We make educational construction kits on our own moulding machines and sell them to schools and toy shops.
We need a tracked robot kit that a child programs with cams, to show how a machine follows a stored program.

1. Volume is 30,000 kits a year. It is a mid-priced kit, so cost matters, but it has to work well.
2. Our people only count and bag pieces. A child of about ten builds the kit with ordinary hand tools, without glue or solder. Bought electrical items may arrive with leads attached.
3. The child sets the program by hand, with no computer. It runs for at least 25 seconds, comes out and goes back without tools, and can be joined to another for a longer run.
4. The robot drives straight and turns either way by about a sixth, a quarter or half of a full turn on a hard floor.
5. Speed on a level floor is between 80 and 140 mm/s.
6. Power is one 1.5 V AA cell (IEC R6, up to 14.5 by 50.5 mm), changed without tools, with an on-off switch in easy reach.
7. Body and tracks stay within 150 by 150 mm on the floor and 130 mm high. Arms and program may stick out. Mass is at most 350 g with the cell.
8. It has arms that move by themselves while it drives. The working gears must be visible.
9. Children will hold the tracks and block the program. Neither may break anything.
10. The deck takes our accessories, which plug into 3 mm holes on a 5 mm grid.
11. The same pieces should allow a second build that behaves differently.

# The design

I start with the loads at the mass limit. 350 g weighs 3.4 N, so each track carries 1.7 N. If rubber grips with a friction of about 1, a track can push 1.7 N before it slips, and the drive should reach that without labouring.

**Turning without stopping a motor**

The obvious way to steer is to let the cams open a switch in one motor's supply. That adds two switches and their leads at 1.5 V, where every contact costs speed. It also has a worse fault. I want the tracks to draw the program through, so that no third motor is needed. If a cam stops the track that feeds the program, the program stops with it, and the cam never passes.

So both motors run all the time, and a cam presses down a leg that lifts one track off the floor. The lifted track goes on turning, and so does the feed. The robot swings round a rubber boot at the foot of the leg.

The boot's middle is 30.5 mm from the centre plane and the far track 52 mm, so the turning radius is 82.5 mm. The boot carries 3.43 × 52 / 82.5 = 2.2 N.

For the program I compare a drum with a straight bar. A drum with the same 146 mm of program is 46.5 mm across and can't be made longer. A bar can: it has a tongue at one end and a socket at the other. It carries a rack of 93 teeth, module 0.5, and two rows of 32 holes for the cams' pegs.

The track layout follows from the bar. A flat track with two wheels leaves every axle 19.5 mm above the floor, well below the bar, and a gear train would have to climb to it. A triangular track has a third wheel at 55 mm. A shaft from the right one runs straight over the rack.

**Drive**

Two size 130 motors each give about 0.5 mN m at 7,000 rpm and 2.5 mN m stalled. End to end across the robot, with terminals and shafts, they take 74 of the 87 mm between the tracks. That leaves 6.5 mm a side, where a boot on its lever needs 9. I lay them lengthwise, side by side, and turn the corner with a pinion of 8 teeth and a crown gear of 34. Three stages of 12 to 36 follow: 34/8 × 27 = 114.75 to 1.

One track link is 6.39 mm and the sprocket has 16 teeth, so a turn moves 102 mm. At 7,000 rpm that is 61 rpm and 104 mm/s; at the motor's free 8,500 rpm it is 126 mm/s. With one stage fewer the robot would do over 300 mm/s.

At 75% efficiency the sprocket gets 0.0005 × 114.75 × 0.75 = 0.043 N m, or 2.6 N at its pitch radius of 16.3 mm. That covers the 1.7 N of grip and the feed's share on the right side, 10 / 24 = 0.4 N before losses.

Stalled, the torque is 0.215 N m. The final gear's pitch radius is 9 mm, so its tooth sees 24 N. With a face of 3.5 mm and a form factor of about 0.3 for the gear of 12 that drives it, the root stress is 24 / (3.5 × 0.5 × 0.3) = 46 MPa. Acetal yields at about 65, so I leave out a clutch here.

The final gear sits on a brass hexagon hub, locked by a set screw to a hexagon shaft 3 mm across flats. Brass eyelets are the bearings. The housing is clear polycarbonate, so the gears can be seen.

**Feed, cams and legs**

Two stages of 14 to 34 slow the top shaft by 5.9, and a pinion of 16 teeth moves the bar. One millimetre of bar is 24 mm of track, and a bar passes in 34 s at 104 mm/s, or 28 s at the motor's free speed.

The feed could push with far more force than a rack tooth bears, which is a little over 20 N. Both legs together ask for up to 10 N. Between the last wheel and the bar's pinion I therefore put four sprung prongs in 16 flutes, meant to slip at about 15 N. The same clutch lets a child push the bar in or pull it out.

The leg pivots under the deck, 50 mm behind its finger and 58.5 mm behind the boot. A cam presses the finger down by 4.1 mm. The boot starts 2 mm off the floor and would end about 2.7 mm below it. I allow about 1.1 mm for bending and play, so the real lift is near 1.6 mm. The finger stands 1.5 mm ahead of the pinion, so that the last cam passes it before the rack runs out. A light spring lifts the leg again.

The robot turns 24 / 82.5 rad, or about 17 degrees, for each millimetre of bar while a track is up. Flats of 0.5, 3.5 and 10.5 mm, with ramps of 45 degrees, should give about 60, 95 and 180 degrees after slip.

Behind the boot the leg has a moulded heel. With the boots left off and the left motor reversed, the robot spins until a cam stands one side on its heel, which slides. That is the second build.

**Tracks and arms**

Separate links would mean a hundred joints for the child. Each track is one elastomer loop, moulded 2.5% short in its straight runs, so its own stretch tensions it. Lugs inside straddle the wheel rims and keep it on in a turn.

A wheel on each arm lies on the track and turns with it. Its pin is 6.3 mm off centre and 27 mm from the shoulder, so the arm rocks through about 27 degrees. The claws are set by hand.

**Making and building it**

At 30,000 a year the plastic pieces are injection moulded: ABS for body and wheels, acetal for gears and cams. Most walls are 1.2 to 1.5 mm, with about 1 degree of draft, or 0.6 on faces that seat. The track needs four slides and the roof four small ones. Round pins are headed or cropped from wire, and hexagon shafts are turned from drawn bar. Motors, switch, screws, washers and circlip are bought.

The cell lies uncovered behind the head, held by two sprung fingers, with the switch above it. Motors and switch arrive with leads. The child threads leads through eyes in the cell contacts, or twists three together, and slides rubber tubes over the joints. One splice is clamped on the rear panel; the other hangs on its leads.

The legs go under the deck first, then the closed gearbox and the rear axle. The feed case is built on the bench and screwed on top. Frames, head panels, cell holder and wiring follow, then roof, drive sprockets, tracks and arms. The roof pulls off to reach the wiring. The gearbox can't be opened without unscrewing it from the deck.

**Check against the brief**

- Volume: 66 mouldings a kit make 1.98 million a year, so machine hours have to be worked out. Cost: not costed; that must come before the moulds.
- Built by a child: no glue or solder, only screwdrivers, pliers and a hexagon key, but the push fits on knurled steel are to be tested with children. Packing stays counting and bagging if the contact is bought with its fuse fitted.
- Program: 28 to 34 s against 25, met. Cams plug in by hand. Removal by hand depends on the clutch, to be tested. A coupled bar tips in its joint, so its rear end has ramps that lead it under the feed case; also to be tested.
- Driving straight: to be tested, since no two motors run quite alike and the right one also draws the program. If it veers, the motors must come in pairs matched with the feed's load on the right one.
- Turns: to be tested. They depend on the floor, and the long cam's flat alone gives 175 degrees, so it may overshoot. The ramps add to that and slip takes from it, on all three cams; any cam whose measured turn runs over or falls short needs a new profile.
- Speed: 104 to 126 mm/s at a full 1.5 V, within 80 to 140. At 0.5 mN m, 80 mm/s takes 5,390 rpm, or about 1.2 V. If a fresh cell sags below that under two motors, the gearing must be quicker. The fuse and a tired cell make it slower, and how long it stays above 80 is to be tested.
- Cell and switch: met. The holder takes a cell of 14.5 by 50.5 mm, the cell unclips by hand and the switch stands free behind the roof.
- Size: 136 long, 128 wide, 117 high, within 150 by 150 by 130, met. Mass: I estimate 270 g; even 310 g would pass. To be weighed.
- Moving arms: met, by about 27 degrees. Visible gears: met. In a grey case the feed's gears would show only where its top is open, so case and cover are moulded in clear polycarbonate too, which costs more than ABS.
- Abuse: missed, since the switch is the only stop in a long stall. Gear teeth pass a short stall, at 46 of 65 MPa; for a long one, creep in warm acetal has to be worked out, and the last gears widened if it governs. The clutch's slip force is to be tested, and so is a long stall. Because a stall or a wrongly twisted lead could heat the cell until it burns a child, one cell contact must come with a self-resetting fuse that every lead joined there runs through. Its place at the contact and its rating have to be worked out. The rating has to be tested, above all with a track held, which draws far less than a short and may not trip it, and the fuse costs a little speed.
- Accessories: met for one peg or two 10 mm apart, with eight 3 mm holes on the grid at the deck's front corners. None are 5 mm apart; whether any accessory needs that is still to be asked, and the deck would then need more holes.
- Second build: to be tested. It will run straight only on a smooth, hard floor, where the heel slides easily.

The model below doesn't have the fuse yet. Next come:

1. The fuse, tried with one track held, with both held and with the leads shorted. No kit is released before it passes.
2. The three cams, whose moulds wait for the turning tests.

design.py (build123d, millimetres) builds the pieces and their assembly, and ends with product, the parts list, where each made piece names the folder of its shop programs. Its other words: bodies: what moves as one, the first standing still; joins: how the copies of a body hold; joints: a tree, each at 0 in the pose drawn; stops: copies that meet at the end of a range; couples: gears, screws, belts and cables; followers: pushed along until they touch; rolls: how it runs on the floor; springs: their two ends; cables: drawn only; order: each copy with the way it comes from, and how far; show: about six seconds of the product at work; along: threaded on before the wire is fixed; yearly: how many are made in a year; spec: the ratings, loads, sizes and flows of such a product; drives: what moves each axis; tools: tool points with their payload. Part 1 of 3:

FILE: design.py
"""Cam-programmed tracked robot kit. x runs across to the robot's left, y to its rear, z up."""

from math import acos, atan2, cos, degrees, hypot, pi, radians, sin, sqrt, tan

from build123d import *


CUT = Mode.SUBTRACT
SIDES = (1, -1)  # left, right
DRAFT = 1
FINE_DRAFT = 0.6  # on faces that seat or guide
WALL = 1.5
LEAD_IN = 0.3
PLAY = 0.2  # between moulded pieces that move
GRIP = 0.04  # interference of a push fit, which only locates: a knurl, ring or neighbour holds the piece
RING = 0.15  # by which a peg's ring is larger than its hole
SCREW, PILOT, CLEAR = 3, 2.4, 3.2  # tapping screws and their holes
SMALL_SCREW, SMALL_PILOT, SMALL_CLEAR = 2.2, 1.7, 2.4
BOSS = 6
HEX = 3  # hexagon shafts, across flats
PIN = 3.5  # round shafts, which share the hexagon's bearings
BORE = 3.65

# Running gear
AXLE_Y, AXLE_Z, TOP_Z = 48.5, 19.5, 55
WHEELS = [(-AXLE_Y, AXLE_Z), (0, TOP_Z), (AXLE_Y, AXLE_Z)]
TRACK_X, TRACK_W = 52, 17
WHEEL_R, RIM_R, RIM_W, RIM_FLAT, RIM_T = 16, 14.5, 9.5, 3, 1.2
WHEEL_HUB, HUB_IN = 6.3, 10.5
WEB_HOLE, WEB_RING, WEB_HOLE_R, WEB_HOLES = 3.2, 5.2, 8.5, 6
SPROCKET_OUT, TOP_OUT, REAR_OUT, SOCKET = 12, 9, 6.8, 13
TIP_D, KNURL_L = 2.6, 5  # knurled ends of the shafts
SPROCKET_TEETH, TOOTH_R, TOOTH_W, TOOTH_ROOT, TOOTH_TIP = 16, 17.9, 2.4, 2.2, 1.2
LINKS, BAND_W, BAND_T, LINK_T, LINK_L = 50, 15.4, 0.95, 1.8, 5.6
STRETCH = 0.025  # the straight runs are moulded so much short: 5.4 on the loop, of which the bearings' play takes 1.4
GUIDE_L, GUIDE_R, GUIDE_OUT = 3.4, 13.8, 6.7  # two rows of lugs inside the track straddle the wheels' rims
TREAD_W, TREAD_L, WINDOW_W, WINDOW_L, WINDOW_AT = 13.5, 2.3, 3.2, 3, 1.4
FIRST_LINK = 1.5  # along the track from the top of the sprocket
CAP_D, CAP_L, CAP_FLOOR, CAP_EYE = 5, 4, 0.9, 2
CAP_X = TRACK_X + REAR_OUT + PLAY
REAR_AXLE_D, REAR_AXLE_X = 3, CAP_X + CAP_L - CAP_FLOOR
SLEEVE_D, SLEEVE_L, SLEEVES = 6.2, 4.3, 3
STUB_L, STUB_HEAD, STUB_HEAD_T = 20, 6, 1.2
PLATE_X, PLATE_T, PLATE_EDGE, PLATE_CUT, PLATE_RIB = 62, 3, 14.5, 15.5, 4.7
PLATE_SKIN, PLATE_RIM = 1.6, 1.3  # it is cored out from the inner face
POST_Y, POST_Z, POST_X, CUP_D = 22.5, 44.3, 50, 9

# Gears
MODULE, PRESSURE, BACKLASH, ROOT_ROUND = 0.5, radians(20), 0.1, 0.25
PINION_T, CROWN_T, SMALL_T, LARGE_T, SHIFT = 8, 34, 12, 36, 0.25
PINION_SHIFT, PINION_TIP = 0.35, 2.6  # its tips are topped to a land of 0.2
CENTRES = MODULE * (SMALL_T + LARGE_T) / 2
COUNTER_Y = CENTRES - AXLE_Y
RATIO = CROWN_T / PINION_T * (LARGE_T / SMALL_T) ** 3
GEAR_W, GEAR_WEB, STEP_L, END_PLAY = 2.6, 1.4, 6.8, 0.1
CROWN_X, CROWN_IN, CROWN_OUT, CROWN_DEPTH = 2.85, 8.3, 9.6, 1.1  # the teeth's thrust keeps it on its eyelet
CROWN_BORE, CROWN_BOSS, CROWN_HUB = 3.6, 0.3, 7.5
FIRST_X, SECOND_X, FINAL_X = 8, 11.7, 15
CROWN_L = SECOND_X - END_PLAY - CROWN_X
HUB_X, HUB_AF, HUB_L, SET_AT, SET_L = 16.5, 8, 5.9, 3.6, 3
FINAL_BOSS, FINAL_W = 11.4, 3.5
EYELET_D, EYELET_BORE, EYELET_L, EYELET_RIM, EYELET_T = 4.4, 3.6, 1.9, 5.8, 0.4
COLLAR_D, COLLAR_RIM = 5.6, 7
PINION_L, PINION_Y = 6, -24.4

# Gearbox housing
BOX_H, BOX_X, BOX_SEAM, BOX_WALL = 23, 24.5, 12.5, 1.3
BOX_FRONT, BOX_REAR, POCKET_Y = -61.2, -20.5, -6
TUBE_D, TUBE_FRONT, TUBE_REAR = 5.8, -60.7, -25
TUBE_Z = (BOX_H - TUBE_D) / 2
TUBES = [(TUBE_FRONT, -TUBE_Z), (TUBE_REAR, -TUBE_Z), (TUBE_REAR, TUBE_Z)]
DOWEL = (TUBE_FRONT, TUBE_Z)
BOX_SCREW_L = 18
SEAT_X, SEAT_D, NOSE_X = 2.4, 6.8, 28.3
PANE_IN, PANE_OUT, PANE_H = 7, 19.7, 9.6
EAR_X, EAR_Y, EAR_T, EAR_R = 30, -33, 2, 3.6
MOTOR_X, MOTOR_D, MOTOR_FLATS, MOTOR_L, MOTOR_CAP = 8.3, 20.1, 15.1, 25, 5  # size 130
MOTOR_BOSS, MOTOR_BOSS_H, MOTOR_SHAFT, MOTOR_SHAFT_L, MOTOR_TAB, MOTOR_TAB_AT = 6.1, 1.6, 2, 9, 3, 6.6

# Deck
DECK_Z, DECK_H, DECK_SEAM, DECK_WALL = 39, 8, 35.3, 1.5
DECK_X, DECK_FRONT, DECK_REAR, DECK_CORNER = 35.5, -57, 62, 7
DECK_HOLES = [(15, -50), (25, -50), (25, -40), (30, -45)]  # 3 mm accessory holes on a 5 mm grid
ACCESSORY = 3
BED_X, BED_Z, GROOVE_X, GROOVE_Z = 7, 38, 5.4, 36.2
FINGER_SLOT = (-5.5, 17)
LEAD_HOLE, LEAD_HOLE_D = (23, 13), 4.4
BRACKET_T, BRACKET_R, DECK_RIBS = 3, 4.5, (-9, 34)
HOOK_Y, HOOK_W = -20, 8
FOOT_SCREWS = [(28.8, 19.5)]

# Frames and head
FRAME_T, FRAME_FRONT, FRAME_REAR, FRAME_TOP = 2.2, -38.5, 35, 105.5
FRAME_X = DECK_X - FRAME_T
PANEL_T, POST_W, MIDDLE_Y = 0.9, 11.5, (-7, 5)
LIGHT_TOP, LIGHT_KNEE, LIGHT_LOW = 96, 65, 48
NOTCH_Y, NOTCH_Z, SKIRT_Z = (-17, 19), 103.5, 101.6
ROW_IN, ROW_Z, ROW_PITCH, ROW_HOLES, ROW_SINK = 6, 47, 10.5, 4, 0.9
CROSS_Z = ROW_Z + 2 * ROW_PITCH
POST_RIB, POST_RIB_H = 0.9, 3
CROSS_W, CROSS_T, CLIP_X = 9, 3, 21.5
FOOT_T, FOOT_X = 2, 27
FACE_TAB, REAR_TAB = (90, 100.5), (94, 101)
PIP_Y, PIP_Z, PIP_D, PIP_H = (-20.5, 22), 99, 1.8, 0.55
FACE_Y, FACE_BACK, FACE_LOW, FACE_TOP, FACE_R = -39, -34.6, 85.5, 116, 8.5
FACE_X = FRAME_X - 0.1
EYE_X, EYE_Z, EYE_D, EYE_BORE, EYE_L = 23, 111, 7.6, 4.8, 3.5
CHEEK_X, CHEEK_Z, CHIN_X, CHIN_T = 28, 95.5, 23.3, 0.8
VISOR_Z, VISOR_H, VISOR_X, PARTING_W, PARTING_D = 106, 4, 15, 16, 0.7
CROWN_Y, CROWN_Z, DOME_R, DOME_T = -17, 117.4, 123, 1.2
BACK_Y, BACK_LOW = 31.8, 73.5
BACK_STAY = (81.5, 86)

# Arms
SHOULDER_Y, SHOULDER_Z, ARM_X, ARM_T = -3, 97.3, 44, 5.2
SHOULDER_R, SHOULDER_LUGS, SHOULDER_LUG_H = 8.3, [(2, 22), (40, 70)], 2.2
JOURNAL, JOURNAL_L, STEP_SCREW_L = 4, 6.2, 14  # the step screws that arms and arm wheels turn on
ELBOW, WRIST, WRIST_R, CRANK = (-19, -16.5), (-50, -13), 7.7, (-12.9, -24.1)
UPPER_W, FORE_W, ARM_RIB, ARM_WEB = 9, 11.5, 1.2, 2.4
THUMB = [(-6, -1.8), (-13.3, -5.2), (-21.5, 1.5)]  # from the wrist
KNUCKLE, KNUCKLE_D, KNUCKLE_RAMP = (-2.5, 5.2), 2, 1.2
CLAW_LEG, CLAW_FINGER, CLAW_BEND, CLAW_T, CLAW_W = 11.5, 12.5, 54, 1.6, 11.4
CLAW_SLOT, CLAW_BRIDGE, CLAW_PINCH, CLAW_PIP = 7, 1.8, 0.15, 0.6
ROLLER_X, ROLLER_W, ROLLER_R, ROLLER_LUG, ROLLER_LUGS, THROW = 54, 3.2, 10.6, 0.9, 11, 6.3
ROLLER_IN, ROLLER_OUT, CRANK_D = 3, 2.8, 6.8
WASHER_D, WASHER_T = 7, 0.5  # ISO 7089 M3
WASHER_X = ROLLER_X - ROLLER_IN - PLAY - WASHER_T
SHOULDER_RANGE = (-3, 222)  # from wheel on the front run of the track to claw on the rear run
ARM_LIFT = {1: -0.9, -1: 18.3}
ROLLER_TURN = {1: 101, -1: 236}
CLAW_LEAN, CLAW_RANGE = {1: 31, -1: 22}, (-85, 131)

# Program bar and its feed
FEED_SMALL, FEED_LARGE, FEED_SHIFT, BAR_PINION_T = 14, 34, 0.3, 16
RACK_Z, RACK_TEETH = TOP_Z - MODULE * BAR_PINION_T / 2, 93
BAR_L = RACK_TEETH * pi * MODULE
BAR_OUT = 53  # teeth ahead of the pinion
BAR_X, BAR_H, BAR_WALL, RIB_W = 6.7, 5.5, 1.2, 2.1
RAMP_X, RAMP_L, RAMP_H, RAMP_NOTCH = 4.9, 4, 2, 2.5  # at the bar's rear end
LANE_X, BAR_STEPS, PEG_HOLE, PEG_D, PEG_L = 3.6, 34, 2.6, 2.5, 3.8
HOLE_PITCH = BAR_L / BAR_STEPS
HOLES_Y = [k * HOLE_PITCH for k in range(1, BAR_STEPS - 1)]
PEG_SLIT, PEG_BEAD, CAM_WEB = 0.9, 0.3, 1  # a cam goes in and out at 5 to 10 N
CAM_T, CAM_Z, CAM_RAMP, CAM_RISE, CAM_ROUND = 3, 37.4, 45, 4, 0.5
SHORT_DWELL, MEDIUM_DWELL, LONG_DWELL = 0.5, 3.5, 10.5  # turns of about 60, 95 and 180 degrees on a hard floor
CASE_FRONT, CASE_REAR, CASE_TOP, CASE_X, CASE_BACK, CHAMBER_X = -22.5, 33, 60, 7.1, 13.5, 17.5
COVER_X, CASE_NOSE, COVER_NOSE, GUARD_X = 3.8, 24, 13.5, 11.7
CASE_SCREWS = [(-16.5, 55.5), (28, 55.5)]
CASE_EARS, CASE_EAR_R = [(16.6, -15.4), (16.6, 27.5)], 3.7
FEED_PINION_X, FEED_WHEEL_X, FEED_W, FEED_STEP_L = -15.7, -12.2, 3, 7.5
GATE_WELL_R, GATE_WELL_H = 2.6, 0.5  # keeps the feed pinion's gate under its thrust face
BAR_PINION_END, BAR_PINION_W = 2.7, 4.7
CIRCLIP_D, CIRCLIP_BORE, CIRCLIP_T, GROOVE_W = 6, 2.3, 0.6, 0.7  # DIN 6799

# Slip clutch: sprung prongs on the bar pinion lie in flutes of the feed wheel. It gives way at about 15 N on the bar:
# both legs together ask up to 10 N, and a rack tooth bears over 20 N
PRONGS, PRONG_R, PRONG_T, PRONG_W, NOSE_R, NOSE_L = 4, 5.5, 1, 2.6, 6.1, 1.4
FLUTES, FLUTE_IN, FLUTE_OUT = 16, 5.7, 6.2
CLUTCH_W, CLUTCH_WEB, CLUTCH_HUB, SPIGOT_D = 3.6, 1.2, 6.6, 5.6

BOOT_X, BOOT_Y, BOOT_Z, BOOT_D, BOOT_BORE, BOOT_W, BOOT_STRETCH = 27.5, -10, 10, 16, 10, 6, 0.5
HEEL_Y, HEEL_Z, HEEL_R, HEEL_FLARE = -6, 6, 4, 10  # in the build without boots, the leg lifts its track on this heel and slides
PIVOT_Y, PIVOT_Z = AXLE_Y, 31  # close under the deck, so that a steep cam doesn't jam the finger either way
LEG_L = hypot(PIVOT_Y - BOOT_Y, PIVOT_Z - BOOT_Z)
LEG_TILT = degrees(atan2(PIVOT_Z - BOOT_Z, PIVOT_Y - BOOT_Y))
LEG_T, LEG_H, BRACE_T, EYE_R, TAIL_W, TAIL_T, LEG_SWING = 2.8, 7.5, 2, 3.5, 5, 2.2, 4.8
LEG_PIN_D, LEG_PIN_NECK, LEG_PIN_PLAY, LUG_X = 3, 4, 0.15, (0.8, 3)
FINGER_Y, FINGER_Z, FINGER_R, FINGER_W = -1.5, 41.5, 1, 2.9  # just ahead of the pinion, so that the last cam passes it
SPRING_X, SPRING_Y, SPRING_Z = 15, 55.5, 25
SPRING_D, SPRING_WIRE, SPRING_FREE, SPRING_COILS = 4.5, 0.3, 21, 8
SPRING_L = DECK_Z - DECK_WALL - SPRING_Z

CELL_D, CELL_L = 14.3, 50.3  # IEC R6 (AA)
HOLDER_Y, HOLDER_Z, HOLDER_X, HOLDER_H, CELL_AT = 40.5, 90, 29, 19, 12
HOLDER_W = CELL_D + 0.3 + 2 * WALL
HOLDER_SCREW_X = 19.5
STRIP_T, STRIP_W, STRIP_R = 0.3, 5, 0.9
CONTACT_FOOT, CONTACT_LIP, CONTACT_FLARE = 8.5, 2.6, 35
CONTACT_BACK = 1.1  # the leaf stands so far behind its nose, which reaches an R6 minus terminal that lies below the jacket
CONTACT_FREE = 7  # degrees by which the leaf leans in without a cell
TAG_AT, TAG_W, TAG_L, TAG_OUT = 5.5, 2.4, 12, 1.5
TAG_EYE, TAG_EYE_AT, TAG_TUBING_BORE = 1.1, 8, 1.5  # the lead is threaded through and twisted back, and a tube stretched over it
SWITCH_X, SWITCH_Z, SWITCH_L, SWITCH_W, SWITCH_H = -10, 99, 12.7, 6.9, 8
SWITCH_TRAVEL, SWITCH_PITCH, KNOB_L, KNOB_W, KNOB_H = 4, 4.7, 4, 3, 4
TUBING_D, TUBING_BORE, TUBING_L, TAG_TUBING_L, TUBING_X = 3.6, 1.9, 7, 4.5, 31
LEAD_D = 1.2
SPLICE = [(8.5, 21.5, 76.5), (-17, BACK_Y - TUBING_D / 2, 92)]  # mouths of the tubes


# Sketches and features that the pieces share


def polar(radius, angle, centre=(0, 0)):
    return centre[0] + radius * cos(radians(angle)), centre[1] + radius * sin(radians(angle))


def turned(point, angle):
    return polar(hypot(*point), degrees(atan2(point[1], point[0])) + angle)


def both(points):
    """The points and their mirror images in x."""
    return [(s * x, y) for x, y in points for s in SIDES]


def symmetric(points):
    """An outline from its half at +x."""
    return [*points, *[(-x, y) for x, y in reversed(points) if x]]


def outline(points, radius=0):
    area = sum(a[0] * b[1] - a[1] * b[0] for a, b in zip(points, [*points[1:], points[0]]))
    with BuildSketch() as shape:
        Polygon(*(points if area > 0 else points[::-1]), align=None)
        if radius:
            fillet(shape.vertices(), radius)
    return shape.sketch


def slab(x0, x1, y0, y1, radius=0):
    return outline([(x0, y0), (x1, y0), (x1, y1), (x0, y1)], radius)


def discs(d, *centres):
    with BuildSketch() as shape:
        with Locations(*(centres or [(0, 0)])):
            Circle(d / 2)
    return shape.sketch


def hexagon(flats):
    """Flats face +y and -y."""
    with BuildSketch() as shape:
        RegularPolygon(flats / 2, 6, major_radius=False)
    return shape.sketch


def stroke(points, width):
    """A band with round ends along the points."""
    with BuildSketch() as shape:
        for a, b in zip(points, points[1:]):
            with Locations(((a[0] + b[0]) / 2, (a[1] + b[1]) / 2)):
                SlotCenterToCenter(hypot(b[0] - a[0], b[1] - a[1]), width, degrees(atan2(b[1] - a[1], b[0] - a[0])))
    return shape.sketch


def drafted(sketch, start, end, angle=DRAFT):
    """The sketch drawn from z = start to z = end, its walls leaning in by the draft."""
    solids = []
    for face in sketch.faces():
        prism = Solid.extrude(face.moved(Location((0, 0, start))), (0, 0, end - start))
        walls = [f for f in prism.faces() if abs(f.normal_at().Z) < 0.5]
        solids.append(prism.draft(walls, Plane((0, 0, start), z_dir=(0, 0, end - start)), angle) if angle else prism)
    return solids


def pad(sketch, start, end, angle=DRAFT):
    add(drafted(sketch, start, end, angle))


def pocket(sketch, start, end, angle=DRAFT):
    add(drafted(sketch, start, end, angle), mode=CUT)


def lathe(profile, centre=(0, 0), mode=Mode.ADD):
    """Revolves an outline of (radius, z) about an upright axis."""
    plane = Plane((*centre, 0), x_dir=(1, 0, 0), z_dir=(0, -1, 0))
    revolve(plane * outline(profile), Axis((*centre, 0), (0, 0, 1)), mode=mode)


def hole(d, start, end, *centres, draft=0):
    """Holes of d at start, where they have a lead-in."""
    lead, far = LEAD_IN if end > start else -LEAD_IN, d / 2 - abs(end - start) * tan(radians(draft))
    with BuildPart(mode=Mode.PRIVATE) as core:
        lathe([(0, start), (d / 2 + LEAD_IN, start), (d / 2, start + lead), (far, end), (0, end)])
    add([Pos(*centre) * core.part for centre in centres or [(0, 0)]], mode=CUT)


def peg(d, start, end, *centres, draft=0):
    """Pegs of d at start, with a lead-in at end."""
    lead, far = LEAD_IN if end > start else -LEAD_IN, d / 2 - abs(end - start) * tan(radians(draft))
    for centre in centres or [(0, 0)]:
        lathe([(0, start), (d / 2, start), (far, end - lead), (far - LEAD_IN, end), (0, end)], centre)


def ringed_peg(d, start, seat, end):
    """A peg for a hole of d that ends at seat, with a ring that clicks out behind it."""
    r, ring = (d + GRIP) / 2, (d + RING) / 2
    lathe([(0, start), (r, start), (r, seat), (ring, seat + 0.1), (ring, seat + 0.3), (r - 0.1, end - 0.2), (r - LEAD_IN, end), (0, end)])


def across(sketch, x0, x1, mode=Mode.ADD):
    """Extrudes a sketch of (y, z) along x."""
    extrude(Plane.YZ.offset(x0) * sketch, x1 - x0, dir=(1, 0, 0), mode=mode)


def along(sketch, y0, y1, mode=Mode.ADD):
    """Extrudes a sketch of (x, z) along y."""
    extrude(Plane.XZ.offset(-y0) * sketch, y1 - y0, dir=(0, 1, 0), mode=mode)


def bore_across(d, x0, x1, centre=(0, 0)):
    """A hole along x through that (y, z), with its lead-in at x0."""
    way = 1 if x1 > x0 else -1
    section = [(x0, 0), (x0, d / 2 + LEAD_IN), (x0 + way * LEAD_IN, d / 2), (x1, d / 2), (x1, 0)]
    revolve(Plane((0, *centre)) * outline(section), Axis((0, *centre), (1, 0, 0)), mode=CUT)


def mirrored(part, plane):
    with BuildPart() as other:
        add(part)
        mirror(about=plane, mode=Mode.REPLACE)
    return other.part


def half_tooth(teeth, shift, radius):
    """Half the angle of an involute tooth at that radius, in radians."""
    roll = acos(min(MODULE * teeth / 2 * cos(PRESSURE) / radius, 1))
    at_pitch = (pi / 2 + 2 * shift * tan(PRESSURE) - BACKLASH / MODULE / 2) / teeth
    return at_pitch + tan(PRESSURE) - PRESSURE - tan(roll) + roll


def tip_radius(teeth, shift):
    return MODULE * (teeth / 2 + 1 + shift)


def gear(teeth, shift=0, turn=0, top=None):
    """A spur gear with round roots and a tooth at turn degrees from +x."""
    root, tip = tip_radius(teeth, shift) - 2.25 * MODULE, top or tip_radius(teeth, shift)
    foot = max(root + ROOT_ROUND, MODULE * teeth / 2 * cos(PRESSURE))
    with BuildSketch() as shape:
        with BuildLine():
            for k in range(teeth):
                middle = turn + k * 360 / teeth
                rise, fall = ([polar(r, middle + s * degrees(half_tooth(teeth, shift, r))) for r in (foot, (foot + tip) / 2, tip)] for s in (-1, 1))
                ThreePointArc(*rise)
                Line(rise[-1], fall[-1])
                ThreePointArc(*fall)
                ThreePointArc(fall[0], polar(root, middle + 180 / teeth), turned(rise[0], 360 / teeth))
        make_face()
    return shape.sketch


# Running gear: each piece's z runs outward along its axle

RUNS = [hypot(b[0] - a[0], b[1] - a[1]) for a, b in zip(WHEELS, WHEELS[1:] + WHEELS[:1])]
SLOPE = degrees(atan2(TOP_Z - AXLE_Z, AXLE_Y))
LINK_PITCH = sum(RUNS) / (LINKS - SPROCKET_TEETH)
PITCH_R = SPROCKET_TEETH * LINK_PITCH / (2 * pi)


def on_track(distance):
    """Centre of curvature and outward direction at that distance along the track."""
    normal = 90 + SLOPE
    for k, wrap in enumerate((2 * SLOPE, 180 - SLOPE, 180 - SLOPE)):
        if distance <= RUNS[k]:
            return polar(distance, normal - 90, WHEELS[k]), normal
        distance -= RUNS[k]
        if distance <= radians(wrap) * PITCH_R:
            return WHEELS[(k + 1) % 3], normal - degrees(distance / PITCH_R)
        distance -= radians(wrap) * PITCH_R
        normal -= wrap


def link_places(shift=0):
    return [on_track((FIRST_LINK + shift + k * LINK_PITCH) % (LINKS * LINK_PITCH)) for k in range(LINKS)]


def unstretched(point):
    """Where a wheel's centre lies in the track as it is moulded."""
    return point[0] * (1 - STRETCH), AXLE_Z + (point[1] - AXLE_Z) * (1 - STRETCH)


LOOP = [unstretched(wheel) for wheel in WHEELS]


def moulded_places(shift=0):
    return [Location((*unstretched(centre), 0), normal) for centre, normal in link_places(shift)]


def wheel_hull(radius, centres=WHEELS):
    with BuildSketch() as shape:
        add(outline(centres))
        offset(amount=radius)
    return shape.sketch


def track_link():
    """x points outward from the wheel's centre, y lies along the track from the link's middle."""
    face, tread_y, rim = WHEEL_R + LINK_T, LINK_L / 2 - TREAD_L, RIM_W / 2
    guide = [(WHEEL_R, RIM_FLAT / 2 + 0.7), (RIM_R + 0.2, rim + 0.3), (GUIDE_R, rim + 0.5), (GUIDE_R, GUIDE_OUT - 0.3), (WHEEL_R, GUIDE_OUT)]
    with BuildSketch() as dimple:
        with BuildLine():
            Polyline((-1.9, 2.5), (-2.2, 2.5), (-2.2, 7.8), (0.1, 7.8), (0.1, 6.2))
            ThreePointArc((0.1, 6.2), (-0.5, 4.1), (-1.9, 2.5))
        make_face()
    with BuildPart() as link:
        pad(slab(WHEEL_R, face, -LINK_L / 2, LINK_L / 2), 0, TRACK_W / 2, 0)
        tread = outline([(face, tread_y), (AXLE_Z, tread_y + 0.2), (AXLE_Z, tread_y + TREAD_L - 0.3), (face, tread_y + TREAD_L - 0.1)])
        pad(tread, 0, TREAD_W / 2, 0)
        along(outline(guide), -GUIDE_L / 2, GUIDE_L / 2)
        across(discs(0.9, (LINK_L / 2 - 1.1, TRACK_W / 2 - 0.9)), face - 0.5, face, CUT)
        across(dimple.sketch, face - 0.6, face, CUT)
        mirror(about=Plane.XY)
    return link.part


def make_track():
    link, window = track_link(), drafted(slab(WHEEL_R - 1, AXLE_Z, -WINDOW_L / 2, WINDOW_L / 2), -WINDOW_W / 2, WINDOW_W / 2, 0)
    with BuildPart() as track:
        pad(wheel_hull(WHEEL_R + BAND_T, LOOP), -BAND_W / 2, BAND_W / 2, 0)
        pocket(wheel_hull(WHEEL_R - 0.05, LOOP), -TRACK_W, TRACK_W, 0)
        with Locations(*moulded_places(-WINDOW_AT)):
            add(link)
        with Locations(*moulded_places()):
            add(window, mode=CUT)
    return track.part


def wheel_body(hub_in, hub_out):
    """Crowned rim, web with ringed holes, and hub."""
    holes = [polar(WEB_HOLE_R, k * 360 / WEB_HOLES) for k in range(WEB_HOLES)]
    half = [(WHEEL_R, RIM_FLAT / 2), (RIM_R, RIM_W / 2), (RIM_R - 0.9, RIM_W / 2), (RIM_R - RIM_T, WALL / 2), (1, WALL / 2)]
    with BuildPart() as wheel:
        lathe([*half, *[(r, -z) for r, z in reversed(half)]])
        pad(discs(WHEEL_HUB), 0, hub_out, FINE_DRAFT)
        pad(discs(WHEEL_HUB), 0, -hub_in, FINE_DRAFT)
        chamfer(wheel.edges().group_by(Axis.Z)[-1], LEAD_IN)
        pad(discs(WEB_RING, *holes), -RIM_FLAT / 2, RIM_FLAT / 2, 0)
        pocket(discs(WEB_HOLE, *holes), -RIM_FLAT / 2, RIM_FLAT / 2, 0)
    return wheel.part


def make_sprocket():
    tooth = outline([(WHEEL_R - 0.5, -TOOTH_ROOT / 2), (WHEEL_R + 0.5, -TOOTH_ROOT / 2), (TOOTH_R, -TOOTH_TIP / 2), (TOOTH_R, TOOTH_TIP / 2), (WHEEL_R + 0.5, TOOTH_ROOT / 2), (WHEEL_R - 0.5, TOOTH_ROOT / 2)])
    with BuildPart() as sprocket:
        add(wheel_body(HUB_IN, SPROCKET_OUT))
        with PolarLocations(0, SPROCKET_TEETH):
            pad(tooth, -TOOTH_W / 2, TOOTH_W / 2, 0)
        pocket(hexagon(HEX + PLAY), -HUB_IN, SOCKET - KNURL_L - HUB_IN, FINE_DRAFT)
        pocket(discs(TIP_D - GRIP), -HUB_IN, SPROCKET_OUT, 0)
        pocket(discs(BORE), SPROCKET_OUT, SOCKET - HUB_IN + LEAD_IN)
        lathe([(0, -HUB_IN), (2, -HUB_IN), (1.2, 0.8 - HUB_IN), (0, 0.8 - HUB_IN)], mode=CUT)
    return sprocket.part


def make_top_wheel():
    floor = STUB_L - (TRACK_X - FRAME_X)
    with BuildPart() as wheel:
        add(wheel_body(HUB_IN, TOP_OUT))
        pocket(discs(PIN - GRIP), -HUB_IN, floor, 0)
        hole(PIN + 0.1, -HUB_IN, floor - KNURL_L, draft=FINE_DRAFT)
        pocket(discs(2.8), 0, TOP_OUT - WALL)
    return wheel.part


def make_rear_wheel():
    hub_in = TRACK_X - DECK_X - PLAY
    with BuildPart() as wheel:
        add(wheel_body(hub_in, REAR_OUT))
        pocket(discs(REAR_AXLE_D + PLAY), -RIM_FLAT, RIM_FLAT, 0)
        hole(REAR_AXLE_D + 0.5, -hub_in, -RIM_FLAT, draft=FINE_DRAFT)
        hole(REAR_AXLE_D + 0.3, REAR_OUT, RIM_FLAT, draft=FINE_DRAFT)
    return wheel.part


def make_axle_cap():
    """Its floor stops on the axle's end, which leaves the wheel its play."""
    with BuildPart() as cap:
        peg(CAP_D, 0, CAP_L)
        hole(REAR_AXLE_D - GRIP, 0, CAP_L - CAP_FLOOR)
        pocket(discs(CAP_EYE), 0, CAP_L, 0)
    return cap.part


def make_sleeve():
    with BuildPart() as sleeve:
        pad(discs(SLEEVE_D), 0, SLEEVE_L)
        pocket(hexagon(HEX + PLAY), 0, SLEEVE_L, FINE_DRAFT)
    return sleeve.part


def make_track_plate():
    """z = 0 is the inner face."""
    cups, holes = both([(POST_Y, POST_Z)]), [(-10.7, 22), (0, 22), (10.7, 22)]
    floor = POST_X - PLATE_X + PLATE_T
    with BuildSketch() as plate:
        add(wheel_hull(PLATE_EDGE))
        add(discs(2 * PLATE_CUT, *WHEELS), mode=CUT)
        add(slab(-20, 20, TOP_Z + 5.5, TOP_Z + 20), mode=CUT)
        fillet(plate.vertices(), 1)
    with BuildSketch() as windows:
        add(outline(symmetric([(18.7, 10.3), (10, 17.3)])))
        add(outline(symmetric([(14, 26.5), (21, 35.3), (14.5, 41.5)])))
        for s in SIDES:
            add(outline([(s * y, z) for y, z in [(17.3, 22), (29.5, 13), (39, 35.3), (31.5, 40.6)]]))
        add(discs(2 * (PLATE_CUT + PLATE_RIB), *WHEELS), mode=CUT)
        fillet(windows.vertices(), 0.7)
    with BuildSketch() as coring:
        add(wheel_hull(PLATE_EDGE - PLATE_RIM))
        add(discs(2 * (PLATE_CUT + PLATE_RIM), *WHEELS), mode=CUT)
        add(slab(-POST_Y, POST_Y, POST_Z - 2, TOP_Z + 20), mode=CUT)
        add([offset(face, PLATE_RIM, mode=Mode.PRIVATE) for face in windows.faces()], mode=CUT)
        add(discs(CUP_D + 2.4 + PLATE_RIM, *cups), mode=CUT)
        add([slab(y - 2.8, y + 2.8, z - 4, z + 4) for y, z in holes], mode=CUT)
    with BuildPart() as part:
        pad(plate.sketch, 0, PLATE_T)
        pocket(windows.sketch, PLATE_T, 0)
        chamfer(part.faces().sort_by(Axis.Z)[-1].edges(), LEAD_IN)
        pocket(coring.sketch, 0, PLATE_T - PLATE_SKIN, 0)
        pocket(discs(ACCESSORY, *holes), PLATE_T, 0)
        pad(discs(CUP_D + 2.4, *cups), 0, floor - WALL)
        pocket(discs(CUP_D, *cups), PLATE_T, floor + WALL)
        pocket(discs(CLEAR, *cups), floor, floor + WALL, 0)
        hole(BOSS + 0.1, floor - WALL, floor, *cups)
    return part.part


def round_shaft(d, length):
    with BuildPart() as shaft:
        pad(discs(d), 0, length, 0)
        chamfer(shaft.edges().filter_by(GeomType.CIRCLE), LEAD_IN)
    return shaft.part


def hexagon_shaft(length):
    """The hexagon drives a sprocket, and the knurled tip holds it on."""
    end, full, shoulder = TIP_D / 2, HEX / 2 + 0.4, length - KNURL_L
    with BuildPart() as shaft:
        pad(hexagon(HEX), 0, length, 0)
        lathe([(0, 0), (end, 0), (full, full - end), (full, shoulder - full + end), (end, shoulder), (end, length - LEAD_IN), (end - LEAD_IN, length), (0, length)], mode=Mode.INTERSECT)
    return shaft.part


SHAFT_END = TRACK_X - HUB_IN + SOCKET
SHAFT_START = SEAT_X - EYELET_L + PLAY
DRIVE_SHAFT_L = SHAFT_END - SHAFT_START
COUNTERSHAFT_L = BOX_X + 0.6 - SHAFT_START
FEED_SHAFT_END = COVER_NOSE - WALL - PLAY
FEED_SHAFT_L = SHAFT_END + FEED_SHAFT_END
GROOVE_AT = FEED_SHAFT_END - BAR_PINION_END - 0.1 - GROOVE_W
FEED_PIN_L = CHAMBER_X + 2


def make_drive_shaft():
    return hexagon_shaft(DRIVE_SHAFT_L)


def make_feed_shaft():
    with BuildPart() as shaft:
        add(hexagon_shaft(FEED_SHAFT_L))
        lathe([(r, GROOVE_AT + z) for r, z in ((CIRCLIP_BORE / 2, 0), (HEX, 0), (HEX, GROOVE_W), (CIRCLIP_BORE / 2, GROOVE_W))], mode=CUT)
    return shaft.part


def make_countershaft():
    return round_shaft(PIN, COUNTERSHAFT_L)


def make_feed_pin():
    return round_shaft(PIN, FEED_PIN_L)


def make_rear_axle():
    """Its ends are knurled for the caps."""
    return round_shaft(REAR_AXLE_D, 2 * REAR_AXLE_X)


STUB_PROFILE = [(0, -STUB_HEAD_T), (STUB_HEAD / 2 - LEAD_IN, -STUB_HEAD_T), (STUB_HEAD / 2, LEAD_IN - STUB_HEAD_T), (STUB_HEAD / 2, 0), (PIN / 2, 0), (PIN / 2, STUB_L - LEAD_IN), (PIN / 2 - LEAD_IN, STUB_L), (0, STUB_L)]


def make_stub_axle():
    """Its tip is knurled for the top wheel."""
    with BuildPart() as axle:
        lathe(STUB_PROFILE)
    return axle.part


# Gearbox: x lies to the rear, y up from the shafts, z outward from the centre line

SHAFTS = [(-AXLE_Y, 0), (COUNTER_Y, 0)]
BOX_INSIDE = BOX_X - WALL
EYELET_SEAT = EYELET_D + 0.05  # an eyelet slips in, and the gears behind its flange keep it there
MOTOR_SIDE = MOTOR_X + MOTOR_FLATS / 2 + 0.05
MOTOR_HOOK = BOX_REAR + MOTOR_L + 0.15


def dished(teeth, width, hub):
    """A large gear whose web is thinned from z = 0."""
    pad(gear(teeth, -SHIFT if teeth == LARGE_T else -FEED_SHIFT), 0, width, 0)
    rim = MODULE * teeth / 2 - 2
    lathe([(hub / 2, 0), (rim, 0), (rim - 0.2, width - GEAR_WEB), (hub / 2 + 0.2, width - GEAR_WEB)], mode=CUT)


def make_pinion():
    """The motor's shaft bottoms in its blind bore."""
    with BuildPart() as pinion:
        pad(gear(PINION_T, PINION_SHIFT, top=PINION_TIP), 0, PINION_L, 0)
        hole(MOTOR_SHAFT - GRIP, 0, MOTOR_SHAFT_L - BOX_REAR + PINION_Y)
    return pinion.part


def crown_tooth(radius, root, tip):
    """Section of a crown tooth at that radius: the rack that rolls on the pinion there."""
    rolling = radius * PINION_T / CROWN_T
    slope = tan(acos(MODULE * PINION_T / 2 * cos(PRESSURE) / rolling))
    width = 2 * rolling * (pi / PINION_T - half_tooth(PINION_T, PINION_SHIFT, rolling)) - 1.4 * BACKLASH
    half = [(width / 2 + (MOTOR_X - CROWN_X - z - rolling) * slope, z) for z in (root, tip)]
    return Plane.YZ.offset(radius) * outline(symmetric(half))


def make_crown_gear():
    root, web, hub_end = MOTOR_X - CROWN_X - PINION_TIP - 0.15, CROWN_BOSS + WALL, FIRST_X - CROWN_X - 2 * PLAY
    with BuildPart() as tooth:
        loft([crown_tooth(r, root, root + CROWN_DEPTH) for r in (CROWN_IN, CROWN_OUT - 0.1)], ruled=True)
    with BuildPart() as crown:
        lathe([(0, 0), (BOSS / 2, 0), (BOSS / 2, CROWN_BOSS), (CROWN_OUT, CROWN_BOSS), (CROWN_OUT, root), (CROWN_IN - 0.3, root), (CROWN_IN - 0.5, web), (0, web)])
        with PolarLocations(0, CROWN_T, 180 / CROWN_T):
            add(tooth.part)
        pad(discs(CROWN_HUB), web, hub_end)
        pad(gear(SMALL_T, SHIFT, 180 / SMALL_T), hub_end, CROWN_L, 0)
        pocket(discs(CROWN_BORE), 0, CROWN_L, 0)
        lathe([(0, 0), (CROWN_BORE / 2 + LEAD_IN, 0), (CROWN_BORE / 2, 0.8), (0, 0.8)], mode=CUT)
    return crown.part


def make_stepped_gear():
    with BuildPart() as wheel:
        dished(LARGE_T, GEAR_W, BOSS)
        pad(gear(SMALL_T, SHIFT), GEAR_W, STEP_L, 0)
        hole(BORE, 0, STEP_L)
    return wheel.part


def make_final_gear():
    with BuildPart() as wheel:
        dished(LARGE_T, FINAL_W, FINAL_BOSS)
        pocket(hexagon(HUB_AF + 0.1), FINAL_W, HUB_X - FINAL_X, 0)
        hole(BORE, 0, FINAL_W)
    return wheel.part


def make_hub():
    with BuildPart() as hub:
        pad(hexagon(HUB_AF), 0, HUB_L, 0)
        hole(PIN, HUB_L, 0)
        along(discs(3, (0, SET_AT)), 0, HUB_AF / 2, CUT)  # M3
    return hub.part


EYELET_PROFILE = [(EYELET_BORE / 2, -EYELET_T), (EYELET_RIM / 2, -EYELET_T), (EYELET_RIM / 2, 0), (EYELET_D / 2, 0), (EYELET_D / 2, EYELET_L - 0.15), (EYELET_D / 2 - 0.1, EYELET_L), (EYELET_BORE / 2, EYELET_L)]


def make_eyelet():
    with BuildPart() as eyelet:
        lathe(EYELET_PROFILE)
    return eyelet.part


SPACER_L = FIRST_X - CROWN_X - PLAY
COLLAR_X = SECOND_X + STEP_L + END_PLAY
COLLAR_L = BOX_INSIDE - EYELET_T - END_PLAY - COLLAR_X


def make_spacer():
    with BuildPart() as spacer:
        pad(discs(EYELET_D), 0, SPACER_L, 0)
        pocket(discs(EYELET_BORE), 0, SPACER_L, 0)
    return spacer.part


def make_collar():
    with BuildPart() as collar:
        pad(discs(COLLAR_RIM), COLLAR_L - 1, COLLAR_L, 0)
        pad(discs(COLLAR_D), COLLAR_L - 1, 0)
        hole(BORE, COLLAR_L, 0)
    return collar.part


def box_outline():
    with BuildSketch() as shape:
        add(slab(BOX_FRONT, BOX_REAR, -BOX_H / 2, BOX_H / 2))
        add(slab(BOX_FRONT, TUBE_FRONT, TUBE_Z, BOX_H), mode=CUT)
        add(slab(BOX_FRONT, TUBE_FRONT, -BOX_H, -TUBE_Z), mode=CUT)
        add(discs(TUBE_D, DOWEL, TUBES[0]))
    return shape.sketch


def box_room():
    """The gears' room, open to the deck, with the screw tubes left standing."""
    with BuildSketch() as shape:
        add(slab(BOX_FRONT + BOX_WALL, BOX_REAR - WALL, BOX_WALL - BOX_H / 2, BOX_H / 2 - BOX_WALL))
        add(slab(TUBE_FRONT + 1.5, COUNTER_Y, 0, BOX_H))
        add(discs(TUBE_D - 0.1, DOWEL, *TUBES), mode=CUT)
        for _, z in TUBES[1:]:
            add(slab(TUBE_REAR, BOX_REAR, z * 0.8, z * 2), mode=CUT)
    return max(shape.faces(), key=lambda face: face.area)


def make_gearbox_centre():
    with BuildPart() as centre:
        pad(box_outline(), 0, BOX_SEAM, FINE_DRAFT)
        pocket(box_room(), BOX_SEAM, WALL / 2, FINE_DRAFT)
        pocket(slab(BOX_FRONT - 1, BOX_FRONT + 3, -PANE_H / 2, PANE_H / 2), BOX_SEAM, PANE_IN)
        pad(slab(BOX_REAR - 1, POCKET_Y, -BOX_H / 2, BOX_H / 2), 0, BOX_SEAM, FINE_DRAFT)
        pocket(slab(BOX_REAR - 0.12, POCKET_Y + 1, -MOTOR_D / 2 - 0.15, MOTOR_D / 2 + 0.15), BOX_SEAM, MOTOR_X - MOTOR_FLATS / 2 - 0.1, FINE_DRAFT)
        notch = MOTOR_BOSS / 2 + 0.1
        across(discs(2 * notch, (0, MOTOR_X)), BOX_REAR - 2, BOX_REAR + 1, CUT)
        across(outline(symmetric([(notch, MOTOR_X), (notch + 0.2, BOX_SEAM)])), BOX_REAR - 2, BOX_REAR + 1, CUT)
        pad(discs(SEAT_D, *SHAFTS), 0, SEAT_X, 0)
        pocket(discs(EYELET_SEAT, *SHAFTS), SEAT_X, SEAT_X - EYELET_L, 0)
        hole(PILOT, BOX_SEAM, 2, *TUBES, draft=FINE_DRAFT)
        hole(ACCESSORY + 0.1, BOX_SEAM, 2, DOWEL, draft=FINE_DRAFT)
        mirror(about=Plane.XY)
    return centre.part


def make_gearbox_left():
    top, hook = BOX_H / 2, MOTOR_HOOK
    with BuildPart() as ear:
        along(outline([(EAR_Y - 6, BOX_INSIDE), (EAR_Y + 6, BOX_INSIDE), (EAR_Y + 3, EAR_X + 1.8), (EAR_Y - 3, EAR_X + 1.8)]), 0, top)
        along(discs(2 * EAR_R, (EAR_Y, EAR_X)), 0, top)
        add(drafted(slab(BOX_FRONT, 0, top - EAR_T - 0.2, top - 0.12), BOX_INSIDE, EAR_X + EAR_R + 1, FINE_DRAFT), mode=Mode.INTERSECT)
        along(discs(CLEAR, (EAR_Y, EAR_X)), 0, top, CUT)
    with BuildPart() as side:
        pad(box_outline(), BOX_SEAM, BOX_X, FINE_DRAFT)
        pad(slab(BOX_REAR - 1, POCKET_Y, -top, top), BOX_SEAM, MOTOR_SIDE + WALL, FINE_DRAFT)
        pocket(box_room(), BOX_SEAM, BOX_INSIDE, FINE_DRAFT)
        pocket(slab(BOX_FRONT - 1, BOX_FRONT + 3, -PANE_H / 2, PANE_H / 2), BOX_SEAM, PANE_OUT)
        pocket(slab(-AXLE_Y - 1.3, -AXLE_Y + 1.3, -top - 1, 3 - top), BOX_SEAM, HUB_X + SET_AT + 1.5)  # for the set screw's key and for grease
        with BuildSketch(mode=Mode.PRIVATE) as cradle:
            add(discs(MOTOR_D + 0.2, (0, MOTOR_X)))
            add(slab(-top, top, BOX_SEAM, MOTOR_SIDE), mode=Mode.INTERSECT)
        across(cradle.sketch, BOX_REAR, POCKET_Y + 1, CUT)
        arm = [(POCKET_Y - 1, MOTOR_SIDE), (hook, MOTOR_SIDE), (hook, MOTOR_SIDE - 1.1), (hook + 0.7, MOTOR_SIDE - 1.1), (hook + 3, MOTOR_SIDE + 0.3), (hook + 3, MOTOR_SIDE + 1.2), (POCKET_Y - 1, MOTOR_SIDE + 1.2)]
        along(outline(arm), -HOOK_W / 2, HOOK_W / 2)
        add(ear.part)
        pad(discs(SEAT_D, SHAFTS[0]), BOX_X, NOSE_X)
        pad(slab(-AXLE_Y - 0.6, -AXLE_Y + 0.6, 0.3 - top, top - 0.3), BOX_X, BOX_X + WALL)  # rib through the bearing's nose
        pad(discs(SEAT_D, SHAFTS[1]), BOX_X, BOX_X + 2)
        pocket(discs(EYELET_SEAT, *SHAFTS), BOX_INSIDE, SHAFT_START + COUNTERSHAFT_L + PLAY, 0)
        pocket(discs(BORE + 0.3, SHAFTS[0]), BOX_INSIDE, NOSE_X, FINE_DRAFT)
        pocket(discs(CLEAR + 0.2, *TUBES), BOX_X, BOX_SEAM, FINE_DRAFT)
        peg(ACCESSORY, BOX_SEAM, BOX_SEAM - 2.5, DOWEL)
        pocket(discs(ACCESSORY, DOWEL), BOX_X, BOX_SEAM + WALL)
        for z in (-4.6, 4.6):  # gussets on the outer wall
            along(outline([(BOX_FRONT + 1, BOX_X), (BOX_FRONT + 6, BOX_X), (BOX_FRONT + 5.5, BOX_X + 2), (BOX_FRONT + 3.5, BOX_X + 2)]), z - 0.6, z + 0.6)
    return side.part


def make_gearbox_right():
    return mirrored(make_gearbox_left(), Plane.XY)


# Deck and steering legs, upright as they stand

DECK_LOW, DECK_UNDER = DECK_Z - DECK_H, DECK_Z - DECK_WALL
KEEL_Z = GROOVE_Z - WALL
PIVOT, BRACKET_X = (PIVOT_Y, PIVOT_Z), DECK_X - BRACKET_T
LEG_EYES = [(LUG_X[1] + PLAY, LUG_X[1] + PLAY + LEG_T), (BRACKET_X - PLAY - LEG_T, BRACKET_X - PLAY)]


def deck_outline(inset=0):
    x, front, rear, corner = DECK_X - inset, DECK_FRONT + inset, DECK_REAR - inset, DECK_CORNER - 0.6 * inset
    return outline(symmetric([(x - corner, front), (x, front + corner), (x, rear - corner), (x - corner, rear)]))


def hook_notches():
    """Where the frames hook under the deck."""
    half = HOOK_W / 2 + 0.1
    return [drafted(slab(s * FRAME_X, s * (DECK_X + 1), HOOK_Y - half, HOOK_Y + half), DECK_Z, DECK_SEAM)[0] for s in SIDES]

def make_deck():
    top_screws, ear_screws = both(CASE_EARS + FOOT_SCREWS), both([(EAR_X, EAR_Y)])
    with BuildPart() as bracket:
        across(discs(2 * BRACKET_R, (AXLE_Y, AXLE_Z)), 0, DECK_X)
        across(outline([(AXLE_Y - BRACKET_R, AXLE_Z), (AXLE_Y + BRACKET_R, AXLE_Z), (AXLE_Y + 6, DECK_UNDER), (AXLE_Y - 8, DECK_UNDER)]), 0, DECK_X)
        add(drafted(slab(BRACKET_X, DECK_X - 0.1, 0, DECK_REAR), DECK_UNDER, 0, FINE_DRAFT), mode=Mode.INTERSECT)
        bore_across(REAR_AXLE_D + PLAY, DECK_X - 0.2, 0, (AXLE_Y, AXLE_Z))
        mirror(about=Plane.YZ)
    with BuildPart() as lug:  # for the tip of a leg's pin
        across(discs(2 * EYE_R, PIVOT), 0, BED_X)
        across(outline([(PIVOT_Y + y, z) for y, z in symmetric([(EYE_R, PIVOT_Z), (EYE_R + 0.4, KEEL_Z)])]), 0, BED_X)
        add(drafted(slab(*LUG_X, 0, DECK_REAR), KEEL_Z, 0), mode=Mode.INTERSECT)
        bore_across(LEG_PIN_D + LEG_PIN_PLAY, LUG_X[1], 0, PIVOT)
        mirror(about=Plane.YZ)
    with BuildPart() as saddles:  # they line a leg's eyes up for its pin
        for x, top in ((LUG_X[1] - 0.2, KEEL_Z), (BRACKET_X - WALL, DECK_UNDER)):
            pad(slab(x, x + WALL + 0.3, PIVOT_Y - EYE_R, PIVOT_Y + EYE_R), top, PIVOT_Z + 1.8)
        across(discs(2 * (EYE_R + LEG_PIN_PLAY), PIVOT), 0, DECK_X, CUT)
        mirror(about=Plane.YZ)
    with BuildPart() as deck:
        pad(deck_outline(), DECK_SEAM, DECK_Z, 2)
        pad(deck_outline(), DECK_SEAM, DECK_LOW)
        chamfer(deck.faces().sort_by(Axis.Z)[-1].edges(), LEAD_IN)
        pocket(deck_outline(DECK_WALL - 0.1), DECK_LOW, DECK_UNDER)
        keel = [(BED_X, KEEL_Z), (BED_X + 0.1, BED_Z - WALL), (BED_X + WALL, BED_Z - WALL), (BED_X + WALL, DECK_Z - 1)]
        along(outline(symmetric(keel)), DECK_FRONT + 1, DECK_REAR - 1)
        for y in DECK_RIBS:  # cross ribs; the front one bears on the gearbox
            pad(slab(-DECK_X + 1, DECK_X - 1, y - 0.65, y + 0.65), DECK_UNDER, DECK_LOW)
        pad(discs(BOSS, *top_screws), DECK_UNDER, DECK_LOW + 0.5)
        pad(discs(BOSS, *ear_screws), DECK_UNDER, DECK_LOW - 0.15)
        pad(discs(SPRING_D - 2 * SPRING_WIRE + GRIP, *both([(SPRING_X, SPRING_Y)])), DECK_UNDER, DECK_UNDER - 3, 5)  # each grips a spring's end coil
        add([bracket.part, lug.part, saddles.part])
        for s in SIDES:
            bore_across(LEG_PIN_NECK - GRIP, s * DECK_X, s * (BRACKET_X - 1), PIVOT)
        bed = [(GROOVE_X, GROOVE_Z), (GROOVE_X, BED_Z), (BED_X, BED_Z), (BED_X, DECK_Z)]
        along(outline(symmetric(bed)), DECK_FRONT - 1, DECK_REAR + 1, CUT)
        pocket(slab(-GROOVE_X + 0.1, GROOVE_X - 0.1, *FINGER_SLOT), GROOVE_Z, KEEL_Z, 0)
        add(hook_notches(), mode=CUT)
        hole(ACCESSORY, DECK_Z, DECK_UNDER, *both(DECK_HOLES))
        hole(LEAD_HOLE_D, DECK_Z, DECK_UNDER, *both([LEAD_HOLE]))
        hole(PILOT, DECK_Z, DECK_LOW, *top_screws, draft=FINE_DRAFT)
        hole(PILOT, DECK_LOW - 0.15, DECK_UNDER + 0.4, *ear_screws, draft=FINE_DRAFT)
    return deck.part


def on_leg(y, z):
    """A point of the robot in the leg's coordinates: y along the lever from its pivot."""
    return turned((y - PIVOT_Y, z - PIVOT_Z), -LEG_TILT)


BLADE_X = BOOT_X + BOOT_W + 0.1
BEAM_Y = (-7.5, -4.5)
FINGER_ROOT, TAIL_Y = -38, SPRING_Y + SPRING_D / 2 + 0.4
FINGER_CHIN = [on_leg(FINGER_Y - 2.9, 33.6), on_leg(5.8, 32.5), (FINGER_ROOT, 0)]  # it reaches over the motor


def make_left_leg():
    (out0, out1), beam = LEG_EYES[1], sum(BEAM_Y) / 2
    tip, lane = on_leg(FINGER_Y, FINGER_Z - FINGER_R), (LANE_X - FINGER_W / 2, LANE_X + FINGER_W / 2)
    with BuildSketch() as plan:
        add(slab(lane[0], out1, *BEAM_Y))
        add(outline([(out0, BEAM_Y[1]), (out1, BEAM_Y[1]), (out1, -12), (BLADE_X + LEG_T, -40), (BLADE_X + LEG_T, -LEG_L), (BLADE_X, -LEG_L), (BLADE_X, -40), (out0, -12)]))
        add(slab(*lane, FINGER_ROOT, beam))
        # Crossed braces take the load from finger to boot in bending, so that the leg doesn't twist
        add(stroke([(LANE_X, beam), (BLADE_X + LEG_T / 2, 16 - LEG_L)], BRACE_T))
        add(stroke([(LANE_X, FINGER_ROOT + 2), (out0 + LEG_T / 2, beam)], BRACE_T))
    with BuildPart() as finger:  # its shoulder stops on the deck's keel
        crest = CAM_Z - 0.4
        back = [(DECK_RIBS[1] - 1, DECK_LOW - 0.5), (FINGER_SLOT[1] + 5, KEEL_Z), (FINGER_SLOT[1] - 1, KEEL_Z), (FINGER_SLOT[1] - 4, crest), (FINGER_Y + 2.9, crest)]
        flanks = [polar(FINGER_R, angle - LEG_TILT, tip) for angle in (28, 152)]
        across(outline([*FINGER_CHIN, (-14, 0), (-14, LEG_H / 2), *[on_leg(*p) for p in back], *flanks, on_leg(FINGER_Y - 2.9, crest)]), 0, BED_X)
        across(discs(2 * FINGER_R, tip), 0, BED_X)
        add(drafted(slab(*lane, -LEG_L, 0), 0, DECK_Z), mode=Mode.INTERSECT)
    with BuildPart() as tail:  # the spring's seat, which passes under the pin
        low = SPRING_Z - TAIL_T
        shelf = [on_leg(PIVOT_Y - 2.7, SPRING_Z), on_leg(TAIL_Y, SPRING_Z), on_leg(TAIL_Y - 0.2, low), on_leg(PIVOT_Y - 4.5, low)]
        across(outline([(BEAM_Y[0] + 0.2, 0), (BEAM_Y[1] - 0.2, 0), *shelf]), 0, DECK_X)
        add(drafted(slab(SPRING_X - TAIL_W / 2, SPRING_X + TAIL_W / 2, -LEG_L, LEG_L), 0, -15), mode=Mode.INTERSECT)
        with Locations(Location((SPRING_X, *on_leg(SPRING_Y, SPRING_Z)), (-LEG_TILT, 0, 0))):
            pad(discs(SPRING_D - 0.6), -0.2, 2.2, LEG_TILT + 2)
    with BuildPart() as heel:  # it stays clear of the floor while the boot is on
        sole, flare = on_leg(HEEL_Y, HEEL_Z), radians(HEEL_FLARE)
        root = HEEL_R / cos(flare) - sole[1] * tan(flare)
        across(outline([(sole[0] - root, 0), polar(HEEL_R, 180 + HEEL_FLARE, sole), polar(HEEL_R, -HEEL_FLARE, sole), (sole[0] + root, 0)]), 0, TRACK_X)
        across(discs(2 * HEEL_R, sole), 0, TRACK_X)
        add(drafted(slab(BLADE_X, BLADE_X + LEG_T, -LEG_L - BOOT_D, 0), 0, -BOOT_D), mode=Mode.INTERSECT)
    with BuildPart() as leg:
        pad(plan.sketch, 0, LEG_H / 2)
        pad(plan.sketch, 0, -LEG_H / 2)
        for (x0, x1), pin in zip(LEG_EYES, (LEG_PIN_D, LEG_PIN_NECK)):
            with BuildPart(mode=Mode.PRIVATE) as eye:
                across(discs(2 * EYE_R), x0, x1)
                across(slab(beam, 0, -2.2, 2.2), x0, x1)
                add(drafted(slab(x0, x1, -9, 9), 0, 5) + drafted(slab(x0, x1, -9, 9), 0, -5), mode=Mode.INTERSECT)
                bore_across(pin + LEG_PIN_PLAY, x1, x0)
            add(eye.part)
        add([finger.part, tail.part, heel.part])
        with Locations(Plane.YZ.location):  # the drum for the boot, with a shoulder
            with BuildPart(mode=Mode.PRIVATE) as drum:
                foot = (-LEG_L, 0)
                peg(BOOT_BORE, BLADE_X, BOOT_X, foot)
                lathe([(0, BLADE_X), (5, BLADE_X), (6.2, BLADE_X + 0.1), (6.2, BLADE_X + LEG_T - 0.3), (0, BLADE_X + LEG_T + 0.1)], foot)
            add(drum.part)
            pocket(discs(BOOT_BORE - 2 * WALL, foot), BLADE_X + LEG_T + 0.2, BOOT_X + WALL)
    return leg.part


def make_right_leg():
    return mirrored(make_left_leg(), Plane.YZ)


LEG_PIN_L, NECK_L = DECK_X - PLAY, DECK_X - LEG_EYES[1][0] + PLAY
LEG_PIN_PROFILE = [*STUB_PROFILE[:4], (LEG_PIN_NECK / 2, 0), (LEG_PIN_NECK / 2, NECK_L), (LEG_PIN_D / 2, NECK_L + 1), (LEG_PIN_D / 2, LEG_PIN_L - 0.6), (LEG_PIN_D / 2 - 0.4, LEG_PIN_L), (0, LEG_PIN_L)]


def make_leg_pin():
    """Knurled under its head, where it is pressed into the deck."""
    with BuildPart() as pin:
        lathe(LEG_PIN_PROFILE)
    return pin.part


def make_boot():
    with BuildPart() as boot:
        pad(discs(BOOT_D), 0, BOOT_W, 0)
        fillet(boot.edges().filter_by(GeomType.CIRCLE), 1)
        hole(BOOT_BORE - BOOT_STRETCH, BOOT_W, 0)
    return boot.part


def make_leg_spring():
    with BuildPart() as spring:
        pad(discs(SPRING_D), 0, SPRING_L, 0)
        pocket(discs(SPRING_D - 2 * SPRING_WIRE), 0, SPRING_L, 0)
    return spring.part


# Frames: x to the rear, y up, z outward from the centre line

ROWS_Y = (FRAME_FRONT + ROW_IN, FRAME_REAR - ROW_IN)
ARM_IN, ARM_OUT = ARM_X - ARM_T / 2, ARM_X + ARM_T / 2 + 0.6
SHOULDER = (SHOULDER_Y, SHOULDER_Z)
